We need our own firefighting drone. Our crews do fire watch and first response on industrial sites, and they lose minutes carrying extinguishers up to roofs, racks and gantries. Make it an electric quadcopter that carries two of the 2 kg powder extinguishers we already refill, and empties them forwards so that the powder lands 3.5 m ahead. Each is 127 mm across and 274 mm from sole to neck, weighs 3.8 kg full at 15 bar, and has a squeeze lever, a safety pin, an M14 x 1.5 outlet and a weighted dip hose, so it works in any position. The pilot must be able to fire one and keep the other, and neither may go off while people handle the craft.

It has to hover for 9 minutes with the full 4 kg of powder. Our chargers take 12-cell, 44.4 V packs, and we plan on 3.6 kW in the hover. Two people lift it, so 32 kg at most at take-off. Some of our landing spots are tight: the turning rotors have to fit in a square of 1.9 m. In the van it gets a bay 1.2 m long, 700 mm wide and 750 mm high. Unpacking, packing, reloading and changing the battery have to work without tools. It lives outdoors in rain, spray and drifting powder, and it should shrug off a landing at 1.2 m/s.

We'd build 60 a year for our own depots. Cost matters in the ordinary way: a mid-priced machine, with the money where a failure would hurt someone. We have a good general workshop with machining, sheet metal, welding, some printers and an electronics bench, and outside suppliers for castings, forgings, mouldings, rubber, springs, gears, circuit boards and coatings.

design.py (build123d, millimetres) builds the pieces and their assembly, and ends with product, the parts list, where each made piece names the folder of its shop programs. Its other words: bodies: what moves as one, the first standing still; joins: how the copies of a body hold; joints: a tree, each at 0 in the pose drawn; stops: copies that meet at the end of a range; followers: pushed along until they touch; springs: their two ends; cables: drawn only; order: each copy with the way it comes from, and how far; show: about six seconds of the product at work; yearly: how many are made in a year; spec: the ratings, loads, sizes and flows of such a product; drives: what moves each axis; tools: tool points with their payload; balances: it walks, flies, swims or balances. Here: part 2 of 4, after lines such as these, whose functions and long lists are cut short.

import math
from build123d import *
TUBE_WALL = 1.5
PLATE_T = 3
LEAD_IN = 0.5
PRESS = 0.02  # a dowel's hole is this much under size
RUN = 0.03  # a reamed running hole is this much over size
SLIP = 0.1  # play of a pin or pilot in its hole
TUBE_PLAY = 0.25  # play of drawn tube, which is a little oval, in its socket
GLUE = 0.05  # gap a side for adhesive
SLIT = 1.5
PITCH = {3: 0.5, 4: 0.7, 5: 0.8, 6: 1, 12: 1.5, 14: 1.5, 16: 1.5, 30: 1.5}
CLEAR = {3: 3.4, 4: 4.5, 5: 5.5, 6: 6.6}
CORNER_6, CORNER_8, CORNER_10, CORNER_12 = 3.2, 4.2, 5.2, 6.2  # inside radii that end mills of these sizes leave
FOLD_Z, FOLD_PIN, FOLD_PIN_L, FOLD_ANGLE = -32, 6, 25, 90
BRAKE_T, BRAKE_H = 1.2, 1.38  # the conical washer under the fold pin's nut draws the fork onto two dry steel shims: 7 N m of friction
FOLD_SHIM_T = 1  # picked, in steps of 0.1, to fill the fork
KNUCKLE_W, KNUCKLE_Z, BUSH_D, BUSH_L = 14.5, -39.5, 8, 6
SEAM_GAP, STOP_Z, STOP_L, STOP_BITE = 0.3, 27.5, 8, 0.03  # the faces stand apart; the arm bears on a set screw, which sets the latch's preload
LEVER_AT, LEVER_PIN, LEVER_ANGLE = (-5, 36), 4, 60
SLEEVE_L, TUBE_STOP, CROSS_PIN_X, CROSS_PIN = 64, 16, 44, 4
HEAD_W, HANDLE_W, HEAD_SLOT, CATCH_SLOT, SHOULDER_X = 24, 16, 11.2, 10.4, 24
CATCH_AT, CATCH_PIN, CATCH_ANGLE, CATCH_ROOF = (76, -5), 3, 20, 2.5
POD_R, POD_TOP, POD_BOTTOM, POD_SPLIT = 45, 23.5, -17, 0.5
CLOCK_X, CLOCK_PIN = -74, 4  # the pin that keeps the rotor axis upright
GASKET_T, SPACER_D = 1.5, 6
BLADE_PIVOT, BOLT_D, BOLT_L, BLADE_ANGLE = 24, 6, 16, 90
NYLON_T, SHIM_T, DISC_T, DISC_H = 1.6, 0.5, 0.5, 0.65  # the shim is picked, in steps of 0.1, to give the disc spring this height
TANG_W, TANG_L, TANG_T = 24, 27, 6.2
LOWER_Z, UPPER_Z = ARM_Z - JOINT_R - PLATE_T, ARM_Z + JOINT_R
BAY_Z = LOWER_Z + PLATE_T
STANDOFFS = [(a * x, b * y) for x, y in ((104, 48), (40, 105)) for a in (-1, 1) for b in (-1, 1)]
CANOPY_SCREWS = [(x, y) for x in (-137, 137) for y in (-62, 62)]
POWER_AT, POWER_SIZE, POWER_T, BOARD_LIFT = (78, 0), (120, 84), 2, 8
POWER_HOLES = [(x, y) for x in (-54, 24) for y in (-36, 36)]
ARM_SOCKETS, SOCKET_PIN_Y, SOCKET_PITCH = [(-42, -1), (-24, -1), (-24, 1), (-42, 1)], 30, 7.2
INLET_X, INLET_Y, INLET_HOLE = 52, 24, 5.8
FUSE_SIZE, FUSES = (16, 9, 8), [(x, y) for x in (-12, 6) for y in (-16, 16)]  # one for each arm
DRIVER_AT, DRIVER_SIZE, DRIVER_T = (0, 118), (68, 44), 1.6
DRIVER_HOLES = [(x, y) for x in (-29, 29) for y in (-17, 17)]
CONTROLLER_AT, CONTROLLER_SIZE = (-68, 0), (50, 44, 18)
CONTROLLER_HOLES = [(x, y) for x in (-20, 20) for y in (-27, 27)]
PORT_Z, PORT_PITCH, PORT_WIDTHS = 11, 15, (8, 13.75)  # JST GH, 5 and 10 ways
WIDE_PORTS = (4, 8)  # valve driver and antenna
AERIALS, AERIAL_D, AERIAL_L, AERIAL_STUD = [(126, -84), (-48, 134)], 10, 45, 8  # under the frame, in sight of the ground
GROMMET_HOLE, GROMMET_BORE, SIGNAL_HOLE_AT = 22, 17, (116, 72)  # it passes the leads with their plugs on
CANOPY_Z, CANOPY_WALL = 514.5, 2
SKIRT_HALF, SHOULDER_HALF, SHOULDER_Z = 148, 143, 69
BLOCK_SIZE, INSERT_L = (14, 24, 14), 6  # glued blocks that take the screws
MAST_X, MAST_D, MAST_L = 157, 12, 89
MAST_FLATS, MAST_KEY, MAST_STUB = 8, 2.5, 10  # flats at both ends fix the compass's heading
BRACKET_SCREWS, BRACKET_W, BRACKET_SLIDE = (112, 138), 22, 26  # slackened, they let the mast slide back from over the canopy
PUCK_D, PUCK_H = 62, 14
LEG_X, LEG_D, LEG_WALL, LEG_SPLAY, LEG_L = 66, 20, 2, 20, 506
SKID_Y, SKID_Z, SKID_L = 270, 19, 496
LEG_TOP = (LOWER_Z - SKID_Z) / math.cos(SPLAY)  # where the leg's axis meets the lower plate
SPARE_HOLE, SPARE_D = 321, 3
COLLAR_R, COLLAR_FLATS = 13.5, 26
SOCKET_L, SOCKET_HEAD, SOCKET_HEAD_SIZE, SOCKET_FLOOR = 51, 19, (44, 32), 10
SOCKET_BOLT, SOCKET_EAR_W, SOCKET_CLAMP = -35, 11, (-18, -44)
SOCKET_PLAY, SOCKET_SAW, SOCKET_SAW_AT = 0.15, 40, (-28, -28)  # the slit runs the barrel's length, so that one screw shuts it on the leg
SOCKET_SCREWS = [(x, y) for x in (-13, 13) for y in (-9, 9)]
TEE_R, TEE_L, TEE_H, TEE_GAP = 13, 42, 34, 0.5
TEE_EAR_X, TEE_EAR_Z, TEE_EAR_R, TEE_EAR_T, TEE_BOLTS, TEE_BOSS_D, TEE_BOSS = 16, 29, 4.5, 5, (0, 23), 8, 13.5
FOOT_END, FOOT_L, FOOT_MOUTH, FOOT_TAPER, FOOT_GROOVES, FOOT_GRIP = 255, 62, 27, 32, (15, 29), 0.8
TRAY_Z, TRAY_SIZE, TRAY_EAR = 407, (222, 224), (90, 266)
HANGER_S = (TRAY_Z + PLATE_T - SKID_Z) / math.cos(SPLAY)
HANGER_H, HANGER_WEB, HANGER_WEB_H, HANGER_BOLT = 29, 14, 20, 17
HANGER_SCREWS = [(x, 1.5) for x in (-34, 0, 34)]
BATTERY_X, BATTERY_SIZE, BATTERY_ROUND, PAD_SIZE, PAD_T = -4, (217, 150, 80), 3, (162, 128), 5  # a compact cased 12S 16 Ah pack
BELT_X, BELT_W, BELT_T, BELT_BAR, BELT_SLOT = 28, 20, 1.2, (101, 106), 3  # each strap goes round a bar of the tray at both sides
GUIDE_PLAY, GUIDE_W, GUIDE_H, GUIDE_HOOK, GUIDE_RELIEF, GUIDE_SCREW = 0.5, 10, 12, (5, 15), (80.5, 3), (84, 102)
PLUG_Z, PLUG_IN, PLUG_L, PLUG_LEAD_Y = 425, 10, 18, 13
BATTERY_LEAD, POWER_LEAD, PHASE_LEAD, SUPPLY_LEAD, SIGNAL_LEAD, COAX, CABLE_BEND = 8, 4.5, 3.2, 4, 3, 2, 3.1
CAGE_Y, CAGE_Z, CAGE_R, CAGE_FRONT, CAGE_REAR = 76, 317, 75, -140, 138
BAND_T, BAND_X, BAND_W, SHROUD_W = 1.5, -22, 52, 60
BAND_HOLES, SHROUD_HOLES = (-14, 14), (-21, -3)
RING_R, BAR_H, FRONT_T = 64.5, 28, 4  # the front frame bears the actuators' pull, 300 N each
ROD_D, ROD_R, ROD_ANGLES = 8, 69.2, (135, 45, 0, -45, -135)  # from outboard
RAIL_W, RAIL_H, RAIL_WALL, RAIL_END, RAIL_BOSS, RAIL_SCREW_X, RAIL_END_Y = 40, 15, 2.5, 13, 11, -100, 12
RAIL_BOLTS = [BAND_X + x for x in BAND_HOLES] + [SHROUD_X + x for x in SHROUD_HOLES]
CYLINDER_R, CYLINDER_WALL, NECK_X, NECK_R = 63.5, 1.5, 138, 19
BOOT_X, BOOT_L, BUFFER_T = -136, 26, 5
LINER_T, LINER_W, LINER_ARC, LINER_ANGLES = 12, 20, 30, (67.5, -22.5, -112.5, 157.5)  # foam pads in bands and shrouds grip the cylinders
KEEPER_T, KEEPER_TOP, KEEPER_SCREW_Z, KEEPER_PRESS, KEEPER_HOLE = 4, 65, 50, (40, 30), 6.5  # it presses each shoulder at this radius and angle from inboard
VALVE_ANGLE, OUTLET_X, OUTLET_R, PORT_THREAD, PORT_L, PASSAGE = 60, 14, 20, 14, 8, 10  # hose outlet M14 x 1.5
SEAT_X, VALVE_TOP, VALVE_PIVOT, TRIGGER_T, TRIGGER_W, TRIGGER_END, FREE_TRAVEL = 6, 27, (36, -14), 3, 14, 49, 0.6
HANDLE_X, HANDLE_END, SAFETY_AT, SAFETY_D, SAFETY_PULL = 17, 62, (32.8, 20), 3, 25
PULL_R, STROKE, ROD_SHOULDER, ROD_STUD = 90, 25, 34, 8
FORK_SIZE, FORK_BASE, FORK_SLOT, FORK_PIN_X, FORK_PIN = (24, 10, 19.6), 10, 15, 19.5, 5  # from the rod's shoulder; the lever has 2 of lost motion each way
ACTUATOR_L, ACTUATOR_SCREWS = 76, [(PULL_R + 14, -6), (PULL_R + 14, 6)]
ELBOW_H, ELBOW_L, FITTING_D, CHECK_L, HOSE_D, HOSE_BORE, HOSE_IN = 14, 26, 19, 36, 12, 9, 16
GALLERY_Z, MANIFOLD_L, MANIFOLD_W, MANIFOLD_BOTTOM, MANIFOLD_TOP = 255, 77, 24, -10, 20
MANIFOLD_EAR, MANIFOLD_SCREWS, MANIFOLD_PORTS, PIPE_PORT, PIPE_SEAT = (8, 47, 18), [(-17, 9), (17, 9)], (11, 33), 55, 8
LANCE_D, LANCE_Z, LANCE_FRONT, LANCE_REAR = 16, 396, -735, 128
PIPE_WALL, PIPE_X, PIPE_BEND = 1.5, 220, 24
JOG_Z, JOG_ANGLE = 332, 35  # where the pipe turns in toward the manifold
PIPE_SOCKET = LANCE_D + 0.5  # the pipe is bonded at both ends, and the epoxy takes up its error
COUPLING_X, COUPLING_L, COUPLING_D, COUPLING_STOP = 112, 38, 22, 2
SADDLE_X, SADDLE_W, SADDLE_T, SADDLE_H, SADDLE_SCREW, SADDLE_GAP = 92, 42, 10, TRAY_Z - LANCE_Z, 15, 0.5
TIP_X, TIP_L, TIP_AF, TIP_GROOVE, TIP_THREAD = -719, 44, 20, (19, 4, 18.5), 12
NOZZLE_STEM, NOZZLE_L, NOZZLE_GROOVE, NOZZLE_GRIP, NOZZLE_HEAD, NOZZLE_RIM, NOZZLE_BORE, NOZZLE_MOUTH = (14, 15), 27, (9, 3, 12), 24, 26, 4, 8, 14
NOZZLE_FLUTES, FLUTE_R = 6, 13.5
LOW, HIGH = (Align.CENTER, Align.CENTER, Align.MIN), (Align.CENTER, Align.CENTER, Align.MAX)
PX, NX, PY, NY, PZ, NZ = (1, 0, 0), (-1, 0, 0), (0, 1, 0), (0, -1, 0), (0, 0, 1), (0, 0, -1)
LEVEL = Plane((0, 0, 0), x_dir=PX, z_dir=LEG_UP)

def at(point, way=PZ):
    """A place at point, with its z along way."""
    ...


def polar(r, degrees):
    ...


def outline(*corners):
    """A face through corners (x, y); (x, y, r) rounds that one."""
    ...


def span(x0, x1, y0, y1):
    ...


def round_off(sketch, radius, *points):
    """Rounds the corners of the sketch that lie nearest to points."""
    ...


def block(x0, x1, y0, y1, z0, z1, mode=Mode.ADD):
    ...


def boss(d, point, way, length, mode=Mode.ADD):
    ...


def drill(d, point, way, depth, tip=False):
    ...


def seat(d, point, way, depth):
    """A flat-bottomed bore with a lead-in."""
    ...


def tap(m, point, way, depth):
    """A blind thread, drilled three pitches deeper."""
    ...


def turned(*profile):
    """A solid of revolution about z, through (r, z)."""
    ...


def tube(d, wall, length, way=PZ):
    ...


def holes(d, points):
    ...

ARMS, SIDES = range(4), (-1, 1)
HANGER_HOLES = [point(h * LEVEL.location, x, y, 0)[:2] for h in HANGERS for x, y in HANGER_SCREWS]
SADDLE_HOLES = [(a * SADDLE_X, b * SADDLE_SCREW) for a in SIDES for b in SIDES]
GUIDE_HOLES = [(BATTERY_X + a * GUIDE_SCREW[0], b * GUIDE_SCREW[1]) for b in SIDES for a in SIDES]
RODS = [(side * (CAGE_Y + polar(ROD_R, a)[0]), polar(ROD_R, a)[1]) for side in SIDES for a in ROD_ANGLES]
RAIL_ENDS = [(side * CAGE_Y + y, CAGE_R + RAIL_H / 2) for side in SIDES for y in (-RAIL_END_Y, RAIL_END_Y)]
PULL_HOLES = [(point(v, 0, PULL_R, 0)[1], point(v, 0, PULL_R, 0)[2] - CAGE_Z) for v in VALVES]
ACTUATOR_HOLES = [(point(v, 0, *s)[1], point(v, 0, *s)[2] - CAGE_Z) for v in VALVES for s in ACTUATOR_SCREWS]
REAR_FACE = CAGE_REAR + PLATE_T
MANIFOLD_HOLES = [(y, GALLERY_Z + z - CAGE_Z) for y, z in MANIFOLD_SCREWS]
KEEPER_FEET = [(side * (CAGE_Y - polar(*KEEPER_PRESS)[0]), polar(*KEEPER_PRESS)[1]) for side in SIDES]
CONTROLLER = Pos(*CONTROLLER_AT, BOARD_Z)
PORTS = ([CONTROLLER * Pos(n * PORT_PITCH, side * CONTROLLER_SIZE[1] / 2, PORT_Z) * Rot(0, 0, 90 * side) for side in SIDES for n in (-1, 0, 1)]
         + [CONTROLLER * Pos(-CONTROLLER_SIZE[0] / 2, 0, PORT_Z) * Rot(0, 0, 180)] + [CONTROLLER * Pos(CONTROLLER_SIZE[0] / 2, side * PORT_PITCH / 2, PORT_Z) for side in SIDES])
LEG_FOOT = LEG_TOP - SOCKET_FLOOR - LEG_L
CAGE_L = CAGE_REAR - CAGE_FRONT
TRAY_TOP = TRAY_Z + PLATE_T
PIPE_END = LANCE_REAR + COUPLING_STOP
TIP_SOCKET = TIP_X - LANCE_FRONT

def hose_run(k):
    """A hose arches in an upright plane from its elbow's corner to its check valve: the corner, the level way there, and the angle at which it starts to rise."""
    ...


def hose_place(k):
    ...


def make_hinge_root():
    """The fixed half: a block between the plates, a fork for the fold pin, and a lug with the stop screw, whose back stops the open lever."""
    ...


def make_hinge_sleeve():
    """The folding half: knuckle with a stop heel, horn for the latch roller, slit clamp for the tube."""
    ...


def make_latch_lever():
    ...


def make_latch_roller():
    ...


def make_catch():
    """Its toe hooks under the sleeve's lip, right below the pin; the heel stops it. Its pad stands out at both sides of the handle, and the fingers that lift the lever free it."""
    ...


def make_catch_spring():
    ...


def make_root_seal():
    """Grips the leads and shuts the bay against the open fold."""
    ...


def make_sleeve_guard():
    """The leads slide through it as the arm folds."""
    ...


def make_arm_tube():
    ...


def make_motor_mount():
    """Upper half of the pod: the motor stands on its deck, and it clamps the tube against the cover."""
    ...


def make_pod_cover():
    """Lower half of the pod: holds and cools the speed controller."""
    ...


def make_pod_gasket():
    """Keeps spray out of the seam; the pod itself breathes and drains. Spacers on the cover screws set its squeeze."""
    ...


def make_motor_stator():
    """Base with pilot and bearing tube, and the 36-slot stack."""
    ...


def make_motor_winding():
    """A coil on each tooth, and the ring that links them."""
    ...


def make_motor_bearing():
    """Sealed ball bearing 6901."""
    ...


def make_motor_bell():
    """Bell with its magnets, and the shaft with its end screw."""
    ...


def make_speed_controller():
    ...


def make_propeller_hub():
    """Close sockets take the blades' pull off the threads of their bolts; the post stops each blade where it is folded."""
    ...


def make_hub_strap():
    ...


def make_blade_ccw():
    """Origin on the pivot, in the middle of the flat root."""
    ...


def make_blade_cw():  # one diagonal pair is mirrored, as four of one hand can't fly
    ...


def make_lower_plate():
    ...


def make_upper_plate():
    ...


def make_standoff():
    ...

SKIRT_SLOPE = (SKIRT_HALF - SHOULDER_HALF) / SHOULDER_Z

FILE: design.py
def make_canopy_block():
    """Origin on its screw; the leaning face is glued to the skirt."""
    depth, width, height = BLOCK_SIZE
    wall = lambda z: SKIRT_HALF - CANOPY_WALL * math.hypot(1, SKIRT_SLOPE) - (BAY_Z - CANOPY_Z + z) * SKIRT_SLOPE - CANOPY_SCREWS[-1][0]
    with BuildPart() as part:
        extrude(Plane.XZ * outline((wall(0) - depth, 0), (wall(0), 0), (wall(height), height), (wall(0) - depth, height)), width / 2, both=True)
        drill(4, (0, 0, 0), PZ, height)
    return part.part


def mast_key(play=0):
    with BuildSketch(mode=Mode.PRIVATE) as key:
        Circle((MAST_D + play) / 2)
        Rectangle(2 * MAST_D, MAST_FLATS + play, mode=Mode.INTERSECT)
    return key.sketch


def make_mast_bracket():
    front, rear, half = BRACKET_SCREWS[0] - BRACKET_SLIDE - MAST_X, BRACKET_SCREWS[1] - MAST_X, BRACKET_W / 2
    with BuildPart() as bracket:
        with BuildSketch():
            add(outline(*[(x, y, 6) for x, y in ((front - 7, -half), (half, -half), (half, half), (front - 7, half))]))
            add(mast_key(2 * SLIP), mode=Mode.SUBTRACT)
            with Locations(((front + rear) / 2, 0)):
                SlotCenterToCenter(rear - front, CLEAR[3], mode=Mode.SUBTRACT)
        extrude(amount=PLATE_T)
    return bracket.part


def make_mast():
    with BuildPart() as mast:
        boss(MAST_D, (0, 0, 0), PZ, MAST_L)
        extrude(Plane.XY.offset(-MAST_KEY) * mast_key(), MAST_KEY + MAST_L + MAST_STUB)
        tap(4, (0, 0, -MAST_KEY), PZ, 10)
    return mast.part


def make_antenna():
    with BuildPart() as puck:
        add(turned((0, 0), (PUCK_D / 2 - 5, 0), (PUCK_D / 2, 4, 3), (PUCK_D / 2, PUCK_H, 2.5), (0, PUCK_H)))
        with BuildSketch(Plane.XY.offset(6)):
            with Locations((PUCK_D / 2 - 1, 0)):
                RegularPolygon(5, 3)  # heading pointer; it looks aft, and the controller is set to a compass turned by 180 degrees
        extrude(amount=PUCK_H - 8)
        extrude(mast_key(SLIP), MAST_STUB + 1, mode=Mode.SUBTRACT)
    return puck.part


# ================================================================ landing gear
def collar(x=0):
    with BuildSketch(mode=Mode.PRIVATE) as ring:
        with Locations((x, 0)):
            Circle(COLLAR_R)
            Rectangle(3 * COLLAR_R, COLLAR_FLATS, mode=Mode.INTERSECT)
    return ring.sketch


def make_leg_socket():
    """Origin where the leg's axis meets the lower plate."""
    length, width = SOCKET_HEAD_SIZE
    with BuildPart() as socket:
        with BuildSketch(Plane.XY.offset(-SOCKET_L)) as barrel:
            add(collar())
            add(span(-length / 2, 0, -SOCKET_EAR_W / 2, SOCKET_EAR_W / 2))
            round_off(barrel, CORNER_8, (-COLLAR_R, SOCKET_EAR_W / 2), (-COLLAR_R, -SOCKET_EAR_W / 2))
        extrude(amount=SOCKET_L - SOCKET_HEAD)
        with BuildSketch(Plane.XY.offset(-SOCKET_HEAD)):
            RectangleRounded(length, width, 4)
        extrude(amount=2 * SOCKET_HEAD)
        split(bisect_by=LEVEL, keep=Keep.BOTTOM)
        seat(LEG_D + SOCKET_PLAY, (0, 0, -SOCKET_L), PZ, SOCKET_L - SOCKET_FLOOR)
        with BuildSketch(Plane.XZ):
            with Locations((SOCKET_SAW_AT[0], SOCKET_SAW_AT[1] - SOCKET_SAW / 2)):
                SlotCenterToCenter(SOCKET_SAW, SOCKET_SAW, rotation=90)
        extrude(amount=SLIT / 2, both=True, mode=Mode.SUBTRACT)
        drill(CLEAR[4], (0, -COLLAR_R, SOCKET_BOLT), PY, 2 * COLLAR_R)
        drill(CLEAR[3], (SOCKET_CLAMP[0], 0, SOCKET_CLAMP[1]), NY, COLLAR_R)
        drill(3, (SOCKET_CLAMP[0], 0, SOCKET_CLAMP[1]), PY, COLLAR_R)
        for x, y in SOCKET_SCREWS:
            tap(4, LEVEL.from_local_coords((x, y, 0)), -LEVEL.z_dir, 8.5)
    return socket.part


LEG_HOLES = [(TEE_BOLTS[1] - LEG_FOOT, CLEAR[3]), (SPARE_HOLE - LEG_FOOT, SPARE_D), (HANGER_S + HANGER_BOLT - LEG_FOOT, CLEAR[4]), (LEG_TOP + SOCKET_BOLT - LEG_FOOT, CLEAR[4])]


def make_leg():
    with BuildPart() as leg:
        tube(LEG_D, LEG_WALL, LEG_L)
        for z, d in LEG_HOLES:
            drill(d, (0, -LEG_D / 2, z), PY, LEG_D)
    return leg.part


def make_skid():
    with BuildPart() as skid:
        boss(LEG_D, (-SKID_L / 2, 0, 0), PX, SKID_L)
        drill(LEG_D - 2 * LEG_WALL, (-SKID_L / 2, 0, 0), PX, SKID_L)
        for side in SIDES:
            drill(CLEAR[3], (side * LEG_X, -LEG_D / 2, 0), PY, LEG_D)
    return skid.part


TEE_HOLES = [(side * TEE_EAR_X, TEE_EAR_Z) for side in SIDES] + [(0, z) for z in TEE_BOLTS]


def tee_outside():
    with BuildPart(mode=Mode.PRIVATE) as tee:
        boss(2 * TEE_R, (-TEE_L / 2, 0, 0), PX, TEE_L)
        boss(2 * TEE_R - 0.4, (0, 0, 0), PZ, TEE_H)
        with BuildSketch(Plane.XZ):
            with Locations((0, TEE_EAR_Z)):
                SlotCenterToCenter(2 * TEE_EAR_X, 2 * TEE_EAR_R)
        extrude(amount=TEE_EAR_T)
        for z in TEE_BOLTS:
            boss(TEE_BOSS_D, (0, 0, z), NY, TEE_BOSS)
        split(bisect_by=Plane.XZ.offset(TEE_GAP))
    return tee.part


def tee_casting():
    with BuildPart(mode=Mode.PRIVATE) as tee:
        add(tee_outside())
        drill(LEG_D, (-TEE_L / 2, 0, 0), PX, TEE_L)
        drill(LEG_D + SLIP / 2, (0, 0, 0), PZ, TEE_H)
    return tee.part


def make_tee_half():
    with BuildPart() as tee:
        add(tee_casting())
        for x, z in TEE_HOLES:
            drill(CLEAR[3], (x, 0, z), NY, TEE_BOSS)
    return tee.part


def make_foot():
    """z from its closed end."""
    bore, floor = (LEG_D - FOOT_GRIP) / 2, FOOT_END - SKID_L / 2
    grooves = [p for z in FOOT_GROOVES for p in ((SKID_Z, z - 1.2), (SKID_Z - 1.2, z), (SKID_Z, z + 1.2))]
    return turned((0, 0), (SKID_Z - 1.5, 0, 3), (SKID_Z, 8), *grooves, (SKID_Z, FOOT_TAPER), (FOOT_MOUTH / 2, FOOT_L, 1.5), (bore + 1, FOOT_L), (bore, FOOT_L - 1), (bore, floor), (0, floor))


def make_tray_hanger():
    """A beam with a collar on each leg; its level underside carries the tray."""
    with BuildPart() as hanger:
        with BuildSketch(Plane.XY.offset(-COLLAR_R)) as plan:
            Rectangle(2 * LEG_X, HANGER_WEB)
            add([collar(-LEG_X), collar(LEG_X)])
            round_off(plan, CORNER_8, *[(a * (LEG_X - COLLAR_R), b * HANGER_WEB / 2) for a in SIDES for b in SIDES])
        extrude(amount=COLLAR_R + HANGER_WEB_H)
        for side in SIDES:
            extrude(collar(side * LEG_X), HANGER_H)
        split(bisect_by=LEVEL)
        for side in SIDES:
            seat(LEG_D + TUBE_PLAY, (side * LEG_X, 0, HANGER_H), NZ, 2 * HANGER_H)
            drill(CLEAR[4], (side * LEG_X, -COLLAR_R, HANGER_BOLT), PY, 2 * COLLAR_R)
        for x, y in HANGER_SCREWS:
            tap(4, LEVEL.from_local_coords((x, y, 0)), LEVEL.z_dir, 8.5)
    return hanger.part


# ================================================================ tray and cage
def make_tray():
    with BuildPart() as tray:
        with BuildSketch() as plan:
            RectangleRounded(*TRAY_SIZE, 2)
            RectangleRounded(*TRAY_EAR, 4)
            round_off(plan, 3, *[(a * TRAY_EAR[0] / 2, b * TRAY_SIZE[1] / 2) for a in SIDES for b in SIDES])
            holes(CLEAR[4], HANGER_HOLES + SADDLE_HOLES + [(x, side * CAGE_Y) for x in [RAIL_SCREW_X, *RAIL_BOLTS] for side in SIDES])
            holes(CLEAR[3], GUIDE_HOLES)
            with Locations(*[(a * BELT_X, b * y) for a in SIDES for b in SIDES for y in (BELT_BAR[0] - BELT_SLOT / 2, BELT_BAR[1] + BELT_SLOT / 2)]):
                SlotOverall(BELT_W + 4, BELT_SLOT, mode=Mode.SUBTRACT)
        extrude(amount=PLATE_T)
    return tray.part


def make_battery_pad():
    with BuildPart() as pad:
        with BuildSketch():
            RectangleRounded(*PAD_SIZE, 6)
        extrude(amount=PAD_T)
    return pad.part


def make_battery_guide():
    """The battery slides in from the front over its hooks, and drops between them. Origin under the battery's middle."""
    end, side = BATTERY_SIZE[0] / 2 + GUIDE_PLAY, BATTERY_SIZE[1] / 2 + GUIDE_PLAY
    (hook_t, hook_l), (screw_x, screw_y), back = GUIDE_HOOK, GUIDE_SCREW, side + GUIDE_W
    half = [(end, side), (end, side - hook_l), (end + hook_t, side - hook_l), (end + hook_t, back, 4), (screw_x + 6, back, 3), (screw_x + 6, screw_y + 6, 5), (screw_x - 6, screw_y + 6, 5), (screw_x - 6, back, 3)]
    with BuildPart() as guide:
        extrude(outline(*half, *[(-x, *rest) for x, *rest in reversed(half)]), GUIDE_H)
        chamfer(guide.faces().sort_by(Axis.Z)[-1].edges(), 1.5)
        block(-end - hook_t, end + hook_t, 0, GUIDE_RELIEF[0], 0, GUIDE_RELIEF[1], Mode.SUBTRACT)  # over the rail's screws
        for x in (-screw_x, screw_x):
            drill(4, (x, screw_y, 0), PZ, GUIDE_H)
    return guide.part


def make_cage_rail():
    with BuildPart() as rail:
        block(CAGE_FRONT, CAGE_REAR, -RAIL_W / 2, RAIL_W / 2, 0, RAIL_H)
        with BuildSketch():  # hollow from below
            with Locations(((CAGE_FRONT + CAGE_REAR) / 2, 0)):
                RectangleRounded(CAGE_L - 2 * RAIL_END, RAIL_W - 2 * RAIL_WALL, CORNER_10)
            holes(RAIL_BOSS, [(RAIL_SCREW_X, 0)])
            for a, b in (RAIL_BOLTS[:2], RAIL_BOLTS[2:]):
                with Locations(((a + b) / 2, 0)):
                    SlotCenterToCenter(b - a, RAIL_BOSS, mode=Mode.SUBTRACT)
        extrude(amount=RAIL_H - RAIL_WALL, mode=Mode.SUBTRACT)
        drill(4, (RAIL_SCREW_X, 0, 0), PZ, RAIL_H)
        for x in RAIL_BOLTS:
            drill(CLEAR[4], (x, 0, 0), PZ, RAIL_H)
        for side in SIDES:
            tap(3, (CAGE_FRONT, side * RAIL_END_Y, RAIL_H / 2), PX, 8)
            tap(3, (CAGE_REAR, side * RAIL_END_Y, RAIL_H / 2), NX, 8)
    return rail.part


def hoop(width, places):
    with BuildPart(mode=Mode.PRIVATE) as ring:
        boss(2 * CAGE_R, (-width / 2, 0, 0), PX, width)
        drill(2 * (CAGE_R - BAND_T), (-width / 2, 0, 0), PX, width)
        for x in places:
            drill(CLEAR[4], (x, 0, 0), PZ, CAGE_R)
    return ring.part


def make_cage_band():
    return hoop(BAND_W, BAND_HOLES)


def make_cage_shroud():
    return hoop(SHROUD_W, SHROUD_HOLES)


def make_cage_liner():
    """A sector that is glued into a hoop; z along the cylinder."""
    r = CAGE_R - BAND_T - GLUE
    with BuildPart() as liner:
        with BuildSketch():
            Circle(r)
            Circle(r - LINER_T, mode=Mode.SUBTRACT)
            add(outline((0, 0), polar(2 * r, -LINER_ARC / 2), polar(2 * r, LINER_ARC / 2)), mode=Mode.INTERSECT)
        extrude(amount=LINER_W)
    return liner.part


def make_cage_rod():
    with BuildPart() as rod:
        Cylinder(ROD_D / 2, CAGE_L, align=LOW)
        tap(3, (0, 0, 0), PZ, 8)
        tap(3, (0, 0, CAGE_L), NZ, 8)
    return rod.part


def cage_frame(web):
    """Two rings joined by web, each with a tab that closes its rail."""
    with BuildSketch(mode=Mode.PRIVATE) as frame:
        add(web)
        for side in SIDES:
            with Locations((side * CAGE_Y, 0)):
                Circle(CAGE_R)
                Rectangle(RAIL_W, CAGE_R + RAIL_H, align=(Align.CENTER, Align.MIN))
                Circle(RING_R, mode=Mode.SUBTRACT)
        holes(CLEAR[3], RODS + RAIL_ENDS)
    return frame.sketch


def make_front_frame():
    bar = CAGE_Y + RING_R + 2
    with BuildPart() as frame:
        with BuildSketch():
            add(cage_frame(span(-CAGE_Y, CAGE_Y, -BAR_H / 2, BAR_H / 2)))
            add(span(-bar, bar, -BAR_H / 2, BAR_H / 2))
        extrude(amount=FRONT_T)
    return frame.part


def make_rear_frame():  # its web carries manifold, actuators and keeper
    web = outline((-46, -60), (-46, -88, 8), (-30, -104, 8), (30, -104, 8), (46, -88, 8), (46, -60), (41, KEEPER_TOP), (-41, KEEPER_TOP))
    with BuildPart() as frame:
        with BuildSketch():
            add(cage_frame(web))
            holes(10, PULL_HOLES)
            holes(CLEAR[3], ACTUATOR_HOLES)
            holes(5.4, MANIFOLD_HOLES)
            holes(6.4, [(0, KEEPER_SCREW_Z)])
        extrude(amount=PLATE_T)
    return frame.part


def make_keeper():
    """Its two rubber feet press the cylinders onto the front buffers. It sits over two screw heads of the rear frame, and one thumb screw holds it."""
    (y, z), (inward, up) = KEEPER_FEET[1], polar(12, KEEPER_PRESS[1])
    half = [(26, KEEPER_TOP, 6), (y + inward + up, z - up + inward, 10), (y + inward - up, z - up - inward, 10)]
    with BuildPart() as keeper:
        with BuildSketch():
            add(outline(*half, (0, KEEPER_SCREW_Z - 14, 8), *[(-a, b, r) for a, b, r in reversed(half)]))
            holes(CLEAR[5], [(0, KEEPER_SCREW_Z)])
            holes(KEEPER_HOLE, RODS[::len(ROD_ANGLES)])
            holes(5, KEEPER_FEET)
        extrude(amount=KEEPER_T)
    return keeper.part


# ================================================================ extinguisher: x from the neck's face
def make_cylinder():
    front, step, shoulder = BOOT_X + 2 - NECK_X, BOOT_X + BOOT_L - NECK_X, -42
    def wall(t):
        r = CYLINDER_R - t
        with BuildSketch(mode=Mode.PRIVATE) as half:
            with BuildLine():
                Spline((front + t, 0), (front + 6 + t, 0.7 * r), (step - 2, r - 2), tangents=((0, 1), (1, 0.2)))
                Polyline((step - 2, r - 2), (step + t, r - 2), (step + t, r), (shoulder, r))
                Spline((shoulder, r), (-20 - t, 0.75 * r), (-12 - t, NECK_R), tangents=((1, 0), (0.15, -1)))
                Polyline((-12 - t, NECK_R), (-9 * t, NECK_R), (-9 * t, 0), (front + t, 0)) if not t else Polyline((-12 - t, NECK_R), (-12 - t, 0), (front + t, 0))
            make_face()
        return half.sketch
    with BuildPart() as cylinder:
        revolve(wall(0), Axis.X)
        revolve(wall(CYLINDER_WALL), Axis.X, mode=Mode.SUBTRACT)
        drill(30, (0, 0, 0), NX, 20)  # neck M30 x 1.5
    return cylinder.part


def make_cylinder_boot():
    """The plastic foot on the cylinder's domed base; z from its sole."""
    return turned((0, 0), (CYLINDER_R - 3, 0, 9), (CYLINDER_R, BOOT_L - 6), (CYLINDER_R, BOOT_L), (CYLINDER_R - 2, BOOT_L), (CYLINDER_R - 2, BOOT_L - 5), (CYLINDER_R - 5, 2, 7), (0, 2))


def make_valve_body():
    """The usual squeeze valve: hose outlet opposite the lever, gauge at the side, and a carrying handle with cheeks for the safety pin."""
    (pin_x, pin_y), half, gauge_x = SAFETY_AT, TRIGGER_W / 2, 20
    with BuildPart() as body:
        boss(30, (0, 0, 0), NX, 13)  # M30 x 1.5
        boss(34, (0, 0, 0), PX, 3)
        boss(28, (0, 0, 0), PX, VALVE_TOP)
        boss(20, (OUTLET_X, 0, 0), NY, OUTLET_R)
        boss(9, (gauge_x, 0, 0), PZ, 18)
        boss(23, (gauge_x, 0, 18), PZ, 9)
        block(HANDLE_X, HANDLE_X + TRIGGER_T, 0, HANDLE_END, -half - 2, half + 2)
        block(HANDLE_X, pin_x + 4, pin_y - 4.5, pin_y + 4.5, -half - 2, half + 2)
        block(HANDLE_X + TRIGGER_T, pin_x + 4, pin_y - 4.5, pin_y + 4.5, -half - 0.3, half + 0.3, Mode.SUBTRACT)
        drill(SAFETY_D + SLIP, (pin_x, pin_y, -half - 2), PZ, TRIGGER_W + 4)
        block(VALVE_TOP - 2, VALVE_PIVOT[0] + 3.5, VALVE_PIVOT[1] - 3.5, VALVE_PIVOT[1] + 3.5, -4, 4)
        boss(3, (*VALVE_PIVOT, -half), PZ, TRIGGER_W)
        drill(18, (SEAT_X, 0, 0), NX, 30)
        drill(PASSAGE + 2, (SEAT_X, 0, 0), PX, 14)
        drill(5.06, (0, 0, 0), PX, VALVE_TOP)
        drill(PASSAGE, (OUTLET_X, 0, 0), NY, OUTLET_R)
        drill(PORT_THREAD, (OUTLET_X, -OUTLET_R, 0), PY, PORT_L + 2)
    return body.part


def make_safety_pin():
    """It blocks the lever until the crew pulls it before take-off. The seal that ties it in isn't drawn"""
    with BuildPart() as pin:
        add(turned((0, -12), (SAFETY_D / 2 - 0.5, -12), (SAFETY_D / 2, -11), (SAFETY_D / 2, 11), (0, 11)))
        with Locations(at((0, 0, 20), PY)):
            Torus(9, 1.25)
    return pin.part


def make_valve_stem():
    """Poppet and stem, along z."""
    top = VALVE_PIVOT[0] - TRIGGER_T / 2 - FREE_TRAVEL
    return turned((0, SEAT_X - 4), (7, SEAT_X - 4), (7, SEAT_X), (2.5, SEAT_X), (2.5, top, 2), (0, top))


def make_valve_spring():
    with BuildPart() as spring:
        tube(13, 1, 12)
    return spring.part


def make_valve_lever():
    x, y = VALVE_PIVOT
    near, far = x - TRIGGER_T / 2, TRIGGER_END - TRIGGER_T
    with BuildPart() as lever:
        with BuildSketch():
            add(outline((near, y), (near, 25, 10), (far, 62, 7), (far, PULL_R + 10), (TRIGGER_END, PULL_R + 10), (TRIGGER_END, 61.5, 10), (near + TRIGGER_T, 24.5, 7), (near + TRIGGER_T, y)))
            with Locations(VALVE_PIVOT):
                Circle(3.5)
                Circle(1.53, mode=Mode.SUBTRACT)
        extrude(amount=TRIGGER_W / 2, both=True)
        block(x - 5, x + 5, y - 5, y + 6, -4.1, 4.1, Mode.SUBTRACT)
    return lever.part


def make_dip_tube():  # a limp hose whose weighted end falls to the lowest side of the lying cylinder
    with BuildPart() as dip:
        with BuildLine() as path:
            FilletPolyline((-10, 0, 0), (-45, 0, 0), (-150, 0, 11 - CYLINDER_R), radius=50)
        with BuildSketch(Plane.YZ.offset(-10)):
            Circle(PASSAGE / 2 + 1.5)
            Circle(PASSAGE / 2, mode=Mode.SUBTRACT)
        sweep(path=path.line)
        with BuildSketch(Plane.YZ.offset(-10)):
            Circle(9)
            Circle(PASSAGE / 2 + 1, mode=Mode.SUBTRACT)
        extrude(amount=-3)
    return dip.part


def make_actuator_case():
    """x from its mounting face, y from the rod toward its motor."""
    with BuildPart() as case:
        with BuildSketch(Plane.YZ):
            with Locations((7, 0)):
                RectangleRounded(36, 22, 5)
        extrude(amount=-ACTUATOR_L)
        drill(8.1, (0, 0, 0), NX, 38 + STROKE)
        for y, z in ACTUATOR_SCREWS:
            drill(3, (0, y - PULL_R, z), NX, 7)
    return case.part


def make_actuator_rod():
    with BuildPart() as rod:
        boss(8, (-38, 0, 0), PX, 38 + ROD_SHOULDER)
        boss(4, (ROD_SHOULDER, 0, 0), PX, ROD_STUD)
    return rod.part


def make_lever_fork():
    """Screwed home on the actuator's rod for good. The valve's lever slides into it, and a detent pin closes it behind the lever."""
    length, thick, width = FORK_SIZE
    with BuildPart() as fork:
        block(0, length, -thick / 2, thick / 2, -width / 2, width / 2)
        block(FORK_BASE, length, -thick / 2, thick / 2, -FORK_SLOT / 2, FORK_SLOT / 2, Mode.SUBTRACT)
        drill(4, (0, 0, 0), PX, FORK_BASE)
        drill(FORK_PIN + 2 * SLIP, (FORK_PIN_X, 0, -width / 2), PZ, width)
    return fork.part


# ================================================================ manifold, pipe and lance
def make_elbow():
    """Swivel elbow for push-in tube; origin on its seat, the tube goes in from +x."""
    with BuildPart() as elbow:
        add(turned((0, -PORT_L), (PORT_THREAD / 2, -PORT_L), (PORT_THREAD / 2, 0), (8, 0), (8, 4.5), (FITTING_D / 2, 4.5), (FITTING_D / 2, ELBOW_H + FITTING_D / 2, 5), (0, ELBOW_H + FITTING_D / 2)))
        with BuildSketch():
            RegularPolygon(8.5, 6, major_radius=False)
        extrude(amount=4)
        boss(FITTING_D - 1, (0, 0, ELBOW_H), PX, ELBOW_L - 3)
        boss(FITTING_D - 3, (0, 0, ELBOW_H), PX, ELBOW_L)
        drill(HOSE_BORE + 0.5, (0, 0, -PORT_L), PZ, PORT_L + ELBOW_H + 5)
        drill(HOSE_BORE, (0, 0, ELBOW_H), PX, ELBOW_L)
        drill(HOSE_D - PRESS, (ELBOW_L, 0, ELBOW_H), NX, HOSE_IN)
    return elbow.part


def make_check_valve():
    """It passes only toward its thread, so each cylinder can be fired by itself. Its poppet and key socket aren't drawn"""
    bore, socket, r = HOSE_BORE / 2, (HOSE_D - PRESS) / 2, FITTING_D / 2
    return turned((bore, -PORT_L), (PORT_THREAD / 2, -PORT_L), (PORT_THREAD / 2, 0), (r, 0), (r, CHECK_L - 3, 1), (r - 1.5, CHECK_L - 3), (r - 1.5, CHECK_L), (socket, CHECK_L),
                  (socket, CHECK_L - HOSE_IN), (bore, CHECK_L - HOSE_IN))


def hose(k):
    """Origin at its end in the check valve; it comes over from -x."""
    corner, level, rise = hose_run(k)
    start, heading = Vector(-level.length, 0, corner.Z - hose_place(k).position.Z), Vector(math.cos(rise), 0, math.sin(rise))
    mouth = start + heading * ELBOW_L
    r = -mouth.X / (1 + heading.Z)
    down = (0, 0, mouth.Z - r * heading.X)
    with BuildPart(mode=Mode.PRIVATE) as part:
        with BuildLine() as path:
            Line((0, 0, 0), down)
            TangentArc(down, mouth, tangent=PZ)
            Line(mouth, mouth - heading * HOSE_IN)
        with BuildSketch():
            Circle(HOSE_D / 2)
            Circle(HOSE_BORE / 2, mode=Mode.SUBTRACT)
        sweep(path=path.line)
    return part.part


def make_left_hose():
    return hose(0)


def make_right_hose():
    return hose(1)


PORT_DEPTH = MANIFOLD_TOP + 1  # past the gallery's axis

def make_manifold():
    """It stays on the rear frame, and leads both check valves into the pipe."""
    ear_t, ear_w, ear_h = MANIFOLD_EAR
    ear_z = MANIFOLD_SCREWS[0][1]
    with BuildPart() as manifold:
        block(0, MANIFOLD_L, -MANIFOLD_W / 2, MANIFOLD_W / 2, MANIFOLD_BOTTOM, MANIFOLD_TOP)
        block(0, ear_t, -ear_w / 2, ear_w / 2, ear_z - ear_h / 2, ear_z + ear_h / 2)
        drill(12 - PITCH[12], (MANIFOLD_L, 0, 0), NX, MANIFOLD_L - MANIFOLD_PORTS[0], tip=True)
        drill(12, (MANIFOLD_L, 0, 0), NX, 14)
        for x in MANIFOLD_PORTS:
            drill(PORT_THREAD - PITCH[PORT_THREAD], (x, 0, MANIFOLD_TOP), NZ, PORT_DEPTH)
            drill(PORT_THREAD, (x, 0, MANIFOLD_TOP), NZ, PORT_L + 3)
        seat(PIPE_SOCKET, (PIPE_PORT, 0, MANIFOLD_TOP), NZ, MANIFOLD_TOP - PIPE_SEAT)
        drill(PASSAGE + 2, (PIPE_PORT, 0, MANIFOLD_TOP), NZ, PORT_DEPTH)
        for y, z in MANIFOLD_SCREWS:
            drill(CLEAR[4], (0, y, z), PX, ear_t)
    return manifold.part


PIPE_FOOT = Vector(REAR_FACE + PIPE_PORT, 0, GALLERY_Z + PIPE_SEAT)
JOG_RISE = (PIPE_X - PIPE_FOOT.X) / math.tan(math.radians(JOG_ANGLE))
PIPE_PATH = [Vector(x, 0, z) - PIPE_FOOT for x, z in ((PIPE_FOOT.X, PIPE_FOOT.Z), (PIPE_FOOT.X, JOG_Z - JOG_RISE), (PIPE_X, JOG_Z), (PIPE_X, LANCE_Z), (PIPE_END, LANCE_Z))]


def make_feed_pipe():
    with BuildPart() as pipe:
        with BuildLine() as path:
            FilletPolyline(*PIPE_PATH, radius=PIPE_BEND)
        with BuildSketch():
            Circle(LANCE_D / 2)
            Circle(LANCE_D / 2 - PIPE_WALL, mode=Mode.SUBTRACT)
        sweep(path=path.line)
    return pipe.part


def make_lance_coupling():
    """Bonded on the lance and on the pipe, so that the pressure pushes on neither. z from its front."""
    r, front, rear, stop = COUPLING_D / 2, (LANCE_D + TUBE_PLAY) / 2, PIPE_SOCKET / 2, LANCE_REAR - COUPLING_X
    return turned((front + LEAD_IN, 0), (r - LEAD_IN, 0), (r, LEAD_IN), (r, COUPLING_L - LEAD_IN), (r - LEAD_IN, COUPLING_L), (rear + LEAD_IN, COUPLING_L), (rear, COUPLING_L - LEAD_IN),
                  (rear, stop + COUPLING_STOP), (LANCE_D / 2 - TUBE_WALL, stop + COUPLING_STOP), (LANCE_D / 2 - TUBE_WALL, stop), (front, stop), (front, LEAD_IN))


def make_lance():
    with BuildPart() as lance:
        tube(LANCE_D, TUBE_WALL, LANCE_REAR - LANCE_FRONT)
    return lance.part


def saddle_plan():
    with BuildSketch(mode=Mode.PRIVATE) as plan:
        add(outline((-SADDLE_W / 2, SADDLE_GAP, 1), (SADDLE_W / 2, SADDLE_GAP, 1), (SADDLE_W / 2, SADDLE_H, 2), (-SADDLE_W / 2, SADDLE_H, 2)))
        holes(LANCE_D, [(0, 0)])
    return plan.sketch


def saddle_half(hole):
    """Half of a clamp that hangs the lance under the tray; origin on the lance's axis."""
    with BuildPart(mode=Mode.PRIVATE) as half:
        extrude(saddle_plan(), SADDLE_T)
        for side in SIDES:
            drill(hole, (side * SADDLE_SCREW, 0, SADDLE_T / 2), PY, SADDLE_H)
    return half.part


def make_lance_saddle():
    return saddle_half(4)


def make_lance_cap():
    return saddle_half(CLEAR[4])


def make_tip_fitting():
    """Hexagon, bonded on the lance, M12 x 1 for the nozzle; z from its rear."""
    start, width, d = TIP_GROOVE
    corner, flat = TIP_AF / math.sqrt(3) + 0.5, TIP_AF / 2 - 0.5
    rise = corner - flat
    with BuildPart() as tip:
        with BuildSketch():
            RegularPolygon(TIP_AF / 2, 6, major_radius=False)
        extrude(amount=TIP_L)
        add(turned((0, 0), (flat, 0), (corner, rise), (corner, start), (d / 2, start), (d / 2, start + width), (corner, start + width), (corner, TIP_L - rise), (flat, TIP_L), (0, TIP_L)), mode=Mode.INTERSECT)
        seat(LANCE_D + TUBE_PLAY, (0, 0, 0), PZ, TIP_SOCKET)
        drill(11, (0, 0, 0), PZ, TIP_L)
        drill(12, (0, 0, TIP_L), NZ, TIP_THREAD + 2)
    return tip.part


def make_nozzle():
    """A grooved stem and a fluted grip behind the rim; z from the shoulder that seats on the tip fitting."""
    (stem_d, stem_l), (start, width, groove_d), rim = NOZZLE_STEM, NOZZLE_GROOVE, NOZZLE_L - NOZZLE_RIM
    with BuildPart() as nozzle:
        add(turned((NOZZLE_BORE / 2, -TIP_THREAD), (5.3, -TIP_THREAD), (6, 0.7 - TIP_THREAD), (6, -2), (5.3, -2), (5.3, 0), (stem_d / 2, 0), (stem_d / 2, start), (groove_d / 2, start),
                   (groove_d / 2, start + width), (stem_d / 2, start + width), (stem_d / 2, stem_l), (NOZZLE_GRIP / 2, stem_l), (NOZZLE_GRIP / 2, rim), (NOZZLE_HEAD / 2, rim),
                   (NOZZLE_HEAD / 2, NOZZLE_L - LEAD_IN), (NOZZLE_HEAD / 2 - LEAD_IN, NOZZLE_L), (NOZZLE_MOUTH / 2, NOZZLE_L), (NOZZLE_BORE / 2, NOZZLE_L - (NOZZLE_MOUTH - NOZZLE_BORE) / 2)))
        with BuildSketch():
            with PolarLocations(FLUTE_R, NOZZLE_FLUTES):
                Circle(CORNER_8)
        extrude(amount=rim, mode=Mode.SUBTRACT)
    return nozzle.part


# ================================================================ electrics
def bare_board(size, thick, screws, *leads):
    with BuildPart(mode=Mode.PRIVATE) as board:
        with BuildSketch():
            RectangleRounded(*size, 3)
            holes(3.2, screws)
            for d, places in leads:
                holes(d, places)
        extrude(amount=thick)
    return board.part


def make_power_board():
    pins = [(x + n * SOCKET_PITCH / 2, side * SOCKET_PIN_Y) for x, side in ARM_SOCKETS for n in SIDES]
    return bare_board(POWER_SIZE, POWER_T, POWER_HOLES, (2.7, pins), (INLET_HOLE, [(INLET_X, side * INLET_Y) for side in SIDES]))


def make_valve_driver():
    return bare_board(DRIVER_SIZE, DRIVER_T, DRIVER_HOLES)


def case(size):
    with BuildPart(mode=Mode.PRIVATE) as box:
        with BuildSketch():
            RectangleRounded(*size[:2], 3)
        extrude(amount=size[2])
        chamfer(box.edges().group_by(Axis.Z)[-1], 1)
    return box.part


def make_flight_controller():
    with BuildPart() as controller:
        add(case(CONTROLLER_SIZE))
        with BuildSketch():
            RectangleRounded(CONTROLLER_SIZE[0], CONTROLLER_SIZE[1] + 20, 3)
            holes(CLEAR[3], CONTROLLER_HOLES)
        extrude(amount=2)
        for n, place in enumerate(PORTS):
            with Locations(CONTROLLER.inverse() * place):
                Box(8, PORT_WIDTHS[n in WIDE_PORTS], 4.4, mode=Mode.SUBTRACT)
    return controller.part


def signal_plug(width):
    with BuildPart() as plug:
        Box(8, width + PRESS, 4.4 + PRESS)
    return plug.part


def make_aerial():
    """Stub aerial on its bulkhead socket; z down from the plate."""
    r = AERIAL_D / 2
    return turned((0, -AERIAL_STUD), (2.4, -AERIAL_STUD), (3, 0.6 - AERIAL_STUD), (3, 0), (r, 0), (r, 12), (r - 1, AERIAL_L, 3), (0, AERIAL_L))


def keyed(width, height):
    """A plug's section, with two cut corners."""
    return outline((-width / 2, -height / 2), (width / 2 - 2, -height / 2), (width / 2, 2 - height / 2), (width / 2, height / 2 - 2), (width / 2 - 2, height / 2), (-width / 2, height / 2))


XT60_AXIS, XT60_MOUTH, XT60_END = 4.2, 15, 29


def make_arm_socket():
    """XT60, lying on the board; origin between its pins."""
    with BuildPart() as socket:
        block(-2, XT60_MOUTH, -7.8, 7.8, 0, 2 * XT60_AXIS)
        for side in SIDES:
            boss(2.5, (0, side * SOCKET_PITCH / 2, 0), NZ, POWER_T + 1)
        extrude(Plane((XT60_MOUTH, 0, XT60_AXIS), x_dir=PY, z_dir=PX) * keyed(13.5, 6.2), -7, mode=Mode.SUBTRACT)
    return socket.part


def make_arm_plug():
    with BuildPart() as plug:
        mouth = Plane((XT60_MOUTH, 0, XT60_AXIS), x_dir=PY, z_dir=PX)
        extrude(mouth * keyed(13.5 + PRESS, 6.2 + PRESS), -7)
        extrude(mouth * keyed(15.6, 8.2), XT60_END - XT60_MOUTH)
    return plug.part


BATTERY_END = BATTERY_X + BATTERY_SIZE[0] / 2


def make_battery():
    with BuildPart() as battery:
        Box(*BATTERY_SIZE, align=LOW)
        fillet(battery.edges(), BATTERY_ROUND)
        extrude(Plane((BATTERY_SIZE[0] / 2, 0, PLUG_Z - TRAY_TOP - PAD_T), x_dir=PY, z_dir=PX) * keyed(38, 12), -PLUG_IN, mode=Mode.SUBTRACT)
    return battery.part


def make_battery_plug():
    with BuildPart() as plug:
        extrude(Plane.YZ * keyed(38 + PRESS, 12 + PRESS), -PLUG_IN)
        extrude(Plane.YZ * keyed(41, 15), PLUG_L)
    return plug.part


def make_battery_strap():
    """Across the battery, with an eye round the tray's bar at each side, where a hand closes it; z from the tray's underside."""
    (inner, outer), t, top = BELT_BAR, BELT_T, PLATE_T + PAD_T + BATTERY_SIZE[2]
    foot, shoulder = Vector(inner, PLATE_T), Vector(BATTERY_SIZE[1] / 2 - 0.7, top)
    up = lambda share: tuple(foot + (shoulder + (t, 0) - foot) * share)[:2]
    half = [(shoulder.X, top, BATTERY_ROUND), (inner - t, PLATE_T), (inner - t, -t, t), (outer + t, -t, t), (outer + t, PLATE_T), up(0.4), (shoulder.X + 0.9, top + t, BATTERY_ROUND + t)]
    with BuildPart() as strap:
        with BuildSketch(Plane.YZ):
            add(outline((0, top), *half, (0, top + t)))
            add(outline((inner, 0), (outer, 0), (outer, PLATE_T), up(0.32), (inner, PLATE_T)), mode=Mode.SUBTRACT)
            mirror(about=Plane.YZ)
        extrude(amount=BELT_W / 2, both=True)
    return strap.part


# ================================================================ standard parts
def cap_screw(d, length):
    """ISO 4762."""
    head, key = {3: (5.5, 2.5), 4: (7, 3)}[d]
    with BuildPart() as screw:
        add(turned((0, -length), (0.38 * d, -length), (d / 2, 0.12 * d - length), (d / 2, 0), (head / 2, 0), (head / 2, 0.9 * d), (0.45 * head, d), (0, d)))
        with BuildSketch(Plane.XY.offset(d)):
            RegularPolygon(key / 2, 6, major_radius=False)
        extrude(amount=-0.55 * d, mode=Mode.SUBTRACT)
    return screw.part


def button_screw(d, length):
    """ISO 7380."""
    head, key = {3: (5.7, 2), 4: (7.6, 2.5), 5: (9.5, 3)}[d]
    with BuildPart() as screw:
        add(turned((0, -length), (0.38 * d, -length), (d / 2, 0.12 * d - length), (d / 2, 0), (head / 2, 0), (head / 2, 0.08 * d), (0.45 * head, 0.22 * d), (0.22 * head, 0.55 * d), (0, 0.55 * d)))
        with BuildSketch(Plane.XY.offset(0.55 * d)):
            RegularPolygon(key / 2, 6, major_radius=False)
        extrude(amount=-0.33 * d, mode=Mode.SUBTRACT)
    return screw.part


def nut(d, flats, height, collar_to=0):
    """ISO 4035, or ISO 10511 with the collar of its nylon ring."""
    with BuildPart() as part:
        with BuildSketch():
            RegularPolygon(flats / 2, 6, major_radius=False)
        extrude(amount=height)
        add(turned((0, 0), (flats / 2, 0), (0.6 * flats, 0.07 * flats), (0.6 * flats, height - 0.07 * flats), (flats / 2, height), (0, height)), mode=Mode.INTERSECT)
        if collar_to:
            Cylinder(0.46 * flats, collar_to, align=LOW)
        drill(d, (0, 0, 0), PZ, height + collar_to)
    return part.part


def dowel(d, length):
    """ISO 2338."""
    return turned((0, 0), (0.4 * d, 0), (d / 2, 0.1 * d), (d / 2, length - 0.1 * d), (0.4 * d, length), (0, length))


def washer(bore, d, thick):
    return turned((bore / 2, 0), (d / 2, 0), (d / 2, thick), (bore / 2, thick))


def make_disc_spring():
    """DIN 2093 B 12.5, at its working height."""
    return turned((6.25, 0), (6.25, DISC_T), (3.1, DISC_H), (3.1, DISC_H - DISC_T))


def clinch_nut(d, shank, body):
    return turned((d / 2, -0.9), (shank / 2, -0.9), (shank / 2, 0), (body / 2, 0), (body / 2, 2), (d / 2, 2))


FOOT_SEAT = 5.6


def make_keeper_foot():
    """Rubber foot 25 x 20, with room for its moulded-in washer."""
    return turned((2.65, 0), (12.5, 0), (10.5, -20, 1.9), (5.5, -20), (5.5, -FOOT_SEAT), (6.3, -FOOT_SEAT), (6.3, 1 - FOOT_SEAT), (2.65, 1 - FOOT_SEAT))


def make_foot_washer():
    return turned((2.65, 1 - FOOT_SEAT), (6.3, 1 - FOOT_SEAT), (6.3, -FOOT_SEAT), (2.65, -FOOT_SEAT))


def make_thumb_screw():
    """M5 x 12, with collar."""
    with BuildPart() as screw:
        add(turned((0, -12), (2, -12), (2.5, -11.5), (2.5, 0), (5, 0), (5, 7.5), (9.5, 7.5), (10, 8), (10, 11), (9.5, 11.5), (0, 11.5)))
        with Locations((0, 0, 9.5)), PolarLocations(10, 57):
            Box(0.6, 0.6, 4, rotation=(0, 0, 45), mode=Mode.SUBTRACT)
    return screw.part


DETENT_GRIP, DETENT_EYE_Z, DETENT_RING_R = 20, 7.3, 10.25


def make_fork_pin():
    """Detent pin 5 x 20; origin under its shoulder."""
    r = FORK_PIN / 2
    with BuildPart() as pin:
        add(turned((0, -DETENT_GRIP - 6), (r - 0.75, -DETENT_GRIP - 6), (r, -DETENT_GRIP - 5.25), (r, 0), (4, 0), (4, 2), (r, 2), (r, 10, 0.8), (0, 10)))
        for x in (-r - 1.5, 1.5):
            block(x, x + r, -r, r, 2, 10, Mode.SUBTRACT)
        drill(2.4, (-r, 0, DETENT_EYE_Z), PX, FORK_PIN)
        with Locations((r - 0.55, 0, -DETENT_GRIP - 1)):
            Sphere(1)
    return pin.part


def make_fork_pin_ring():
    with BuildPart() as ring:
        with Locations(at((0, 0, DETENT_EYE_Z + DETENT_RING_R), PY)):
            Torus(DETENT_RING_R, 0.75)
    return ring.part


def shoulder_screw(length):
    """ISO 7379, shoulder 6, M5; origin on the step."""
    with BuildPart() as screw:
        add(turned((0, -9.5), (2, -9.5), (2.5, -9), (2.5, -2.4), (1.93, -2.4), (1.93, 0), (3, 0), (3, length), (5, length), (5, length + 4.1), (4.6, length + 4.5), (0, length + 4.5)))
        with BuildSketch(Plane.XY.offset(length + 4.5)):
            RegularPolygon(1.5, 6, major_radius=False)
        extrude(amount=-2.4, mode=Mode.SUBTRACT)
    return screw.part


def make_stop_screw():
    """ISO 4026, M5."""
    with BuildPart() as screw:
        add(turned((0, -STOP_L), (1.9, -STOP_L), (2.5, 0.6 - STOP_L), (2.5, 0), (0, 0)))
        with BuildSketch():
            RegularPolygon(1.25, 6, major_radius=False)
        extrude(amount=-3, mode=Mode.SUBTRACT)
    return screw.part


def make_brake_washer():
    """DIN 6796 for M5, at its working height."""
    return turned((5.5, 0), (5.5, BRAKE_T), (2.65, BRAKE_H), (2.65, BRAKE_H - BRAKE_T))


def make_hinge_bush():
    bore = (FOLD_PIN + RUN) / 2
    return turned((bore, -BUSH_L), (BUSH_D / 2 - 0.2, -BUSH_L), (BUSH_D / 2, 0.6 - BUSH_L), (BUSH_D / 2, 0), (bore + 0.3, 0), (bore, -0.3))


HEXAGON_STANDOFF_M = 3  # thread, major diameter
HEXAGON_STANDOFF_L = 8  # length
HEXAGON_STANDOFF_AF = 5.5  # width across flats
HEXAGON_STANDOFF_DEPTH = 4.0  # thread depth from each end; half of L where it runs right through


def make_hexagon_standoff_standoff():
    up = (Align.CENTER, Align.CENTER, Align.MIN)
    with BuildPart() as standoff:
        Cylinder(0.59 * HEXAGON_STANDOFF_AF, HEXAGON_STANDOFF_L, align=up)
        chamfer(standoff.edges().filter_by(GeomType.CIRCLE), 0.08 * HEXAGON_STANDOFF_AF)  # turned ends, which cut the hexagon's corners
        with BuildSketch():
            RegularPolygon(HEXAGON_STANDOFF_AF / 2, 6, major_radius=False, rotation=30)
        extrude(amount=HEXAGON_STANDOFF_L, mode=Mode.INTERSECT)
        with Locations((0, 0, 0), (0, 0, HEXAGON_STANDOFF_L - HEXAGON_STANDOFF_DEPTH)):
            Cylinder(HEXAGON_STANDOFF_M / 2, HEXAGON_STANDOFF_DEPTH, align=up, mode=Mode.SUBTRACT)  # threads, at their major diameter
    return standoff.part


def make_gland():
    """M16 x 1.5, for leads of 5 to 10."""
    with BuildPart() as gland:
        add(turned((0, -8), (8, -8), (8, 5.5), (10.6, 5.5), (10.6, 19), (7.6, 25), (0, 25)))
        with BuildSketch():
            RegularPolygon(9.5, 6, major_radius=False)
        extrude(amount=3.5)
        drill(BATTERY_LEAD + SLIP, (0, 0, -8), PZ, 33)
    return gland.part


TIED = polar((LANCE_D + SIGNAL_LEAD) / 2, -80)  # where an actuator's lead lies under the lance


def make_cable_tie():
    """Drawn round the lance and the two leads under it."""
    def bundle(t):
        r, y, half = LANCE_D / 2 + t, TIED[1] - SIGNAL_LEAD / 2 - t, TIED[0] + SIGNAL_LEAD / 2 + t
        with BuildSketch(mode=Mode.PRIVATE) as loop:
            Circle(r)
            add(outline(polar(r, -150), (-half, y, 1 + t), (half, y, 1 + t), polar(r, -30)))
        return loop.sketch
    with BuildPart() as tie:
        extrude(bundle(1) - bundle(0), 1.25, both=True)
        block(LANCE_D / 2 + 0.5, LANCE_D / 2 + 4, -2.5, 2.5, -2.35, 2.35)
    return tie.part


def make_damper():
    return turned((0, -4), (1.5, -4), (1.5, 0), (4, 0), (4, 2), (3.2, BOARD_LIFT / 2), (4, BOARD_LIFT - 2), (4, BOARD_LIFT), (1.5, BOARD_LIFT), (1.5, BOARD_LIFT - 5), (0, BOARD_LIFT - 5))


def make_grommet():
    """Push-in grommet; z from the plate's upper face."""
    r, bore = GROMMET_HOLE / 2, GROMMET_BORE / 2
    return turned((bore, 2), (r + 2, 2, 1), (r + 2, 0), (r, 0), (r, -PLATE_T), (r + 0.7, -PLATE_T), (r - 1, -PLATE_T - 2.5), (bore, -PLATE_T - 2.5))


def make_gallery_plug():
    """DIN 908, M12 x 1.5."""
    with BuildPart() as plug:
        add(turned((0, -12), (5, -12), (6, -11), (6, -2.25), (4.8, -2.25), (4.8, 0), (8.5, 0), (8.5, 2.5), (8, 3), (0, 3)))
        with BuildSketch(Plane.XY.offset(3)):
            RegularPolygon(3, 6, major_radius=False)
        extrude(amount=-7, mode=Mode.SUBTRACT)
    return plug.part


# ================================================================ assembly
if __name__ == "__main__":
    root, sleeve, lever, roller, catch, catch_spring = make_hinge_root(), make_hinge_sleeve(), make_latch_lever(), make_latch_roller(), make_catch(), make_catch_spring()
    arm_tube, mount, cover, gasket, esc = make_arm_tube(), make_motor_mount(), make_pod_cover(), make_pod_gasket(), make_speed_controller()
    stator, winding, bearing, bell = make_motor_stator(), make_motor_winding(), make_motor_bearing(), make_motor_bell()
    hub, strap, blade_ccw, blade_cw, blade_bolt = make_propeller_hub(), make_hub_strap(), make_blade_ccw(), make_blade_cw(), shoulder_screw(BOLT_L)
    socket, leg, skid, tee, foot, hanger = make_leg_socket(), make_leg(), make_skid(), make_tee_half(), make_foot(), make_tray_hanger()
    rail, band, shroud, rod, saddle, lance_cap, belt = make_cage_rail(), make_cage_band(), make_cage_shroud(), make_cage_rod(), make_lance_saddle(), make_lance_cap(), make_battery_strap()
    cylinder, boot, stem, valve_spring, valve_lever, dip_tube = make_cylinder(), make_cylinder_boot(), make_valve_stem(), make_valve_spring(), make_valve_lever(), make_dip_tube()
    valve, safety_pin, elbow, check_valve, liner = make_valve_body(), make_safety_pin(), make_elbow(), make_check_valve(), make_cage_liner()
    actuator, actuator_rod, lever_fork, fork_pin, fork_ring = make_actuator_case(), make_actuator_rod(), make_lever_fork(), make_fork_pin(), make_fork_pin_ring()
    standoff, canopy_block = make_standoff(), make_canopy_block()
    gland, gland_nut, guide, aerial, aerial_nut = make_gland(), nut(16, 19, 2.8), make_battery_guide(), make_aerial(), nut(6, 10, 3)
    bush, post, damper, arm_socket, arm_plug = make_hinge_bush(), make_hexagon_standoff_standoff(), make_damper(), make_arm_socket(), make_arm_plug()
    narrow_plug, wide_plug = (signal_plug(width) for width in PORT_WIDTHS)
    cap_3x12, cap_3x16, cap_3x20, cap_3x35, cap_4x10, cap_4x16 = (cap_screw(*size) for size in ((3, 12), (3, 16), (3, 20), (3, 35), (4, 10), (4, 16)))
    button_3x6, button_3x8, button_4x8, button_4x10, button_4x25, button_4x35 = (button_screw(*size) for size in ((3, 6), (3, 8), (4, 8), (4, 10), (4, 25), (4, 35)))
    nut_3, nut_4, nut_5 = nut(3, 5.5, 2.4, 4), nut(4, 7, 3.2, 5), nut(5, 8, 4.7, 6.2)
    stop_screw, brake_washer, wave_washer, root_seal, sleeve_guard = make_stop_screw(), make_brake_washer(), washer(4.3, 9, 0.5), make_root_seal(), make_sleeve_guard()
    across_x = lambda x, z=0: Location(Plane((x, 0, z), x_dir=PY, z_dir=PX))
    fold_pin, lever_pin, catch_pin, clock_pin = shoulder_screw(FOLD_PIN_L), dowel(LEVER_PIN, HEAD_W), dowel(CATCH_PIN, HANDLE_W), dowel(CLOCK_PIN, 8)
    shim, fold_shim, spacer, disc_spring = washer(6.1, 12, SHIM_T), washer(6.1, 12, FOLD_SHIM_T), washer(3.1, SPACER_D, 2 * POD_SPLIT), make_disc_spring()
    cross_pin, nylon_washer, insert = washer(CROSS_PIN - 1.6, CROSS_PIN, 45), washer(6.4, 12, NYLON_T), turned((1.5, 0), (2, 0), (2, -INSERT_L), (1.5, -INSERT_L))
    buffer, keeper_foot, foot_washer, button_5x10 = turned((0, 0), (12.5, 0), (10.5, -BUFFER_T), (0, -BUFFER_T)), make_keeper_foot(), make_foot_washer(), button_screw(5, 10)
    clinch_4, blade_z, arm_fuse = clinch_nut(4, 5.4, 7.9), NYLON_T + TANG_T / 2, case(FUSE_SIZE)
    assembly = Compound(children=[
        Pos(0, 0, TRAY_Z) * make_tray(),  # Tray-1
        Pos(0, 0, LOWER_Z) * make_lower_plate(),  # Lower plate-1
        Pos(0, 0, UPPER_Z) * make_upper_plate(),  # Upper plate-1
        *[Pos(x, y, BAY_Z) * standoff for x, y in STANDOFFS],  # Standoff
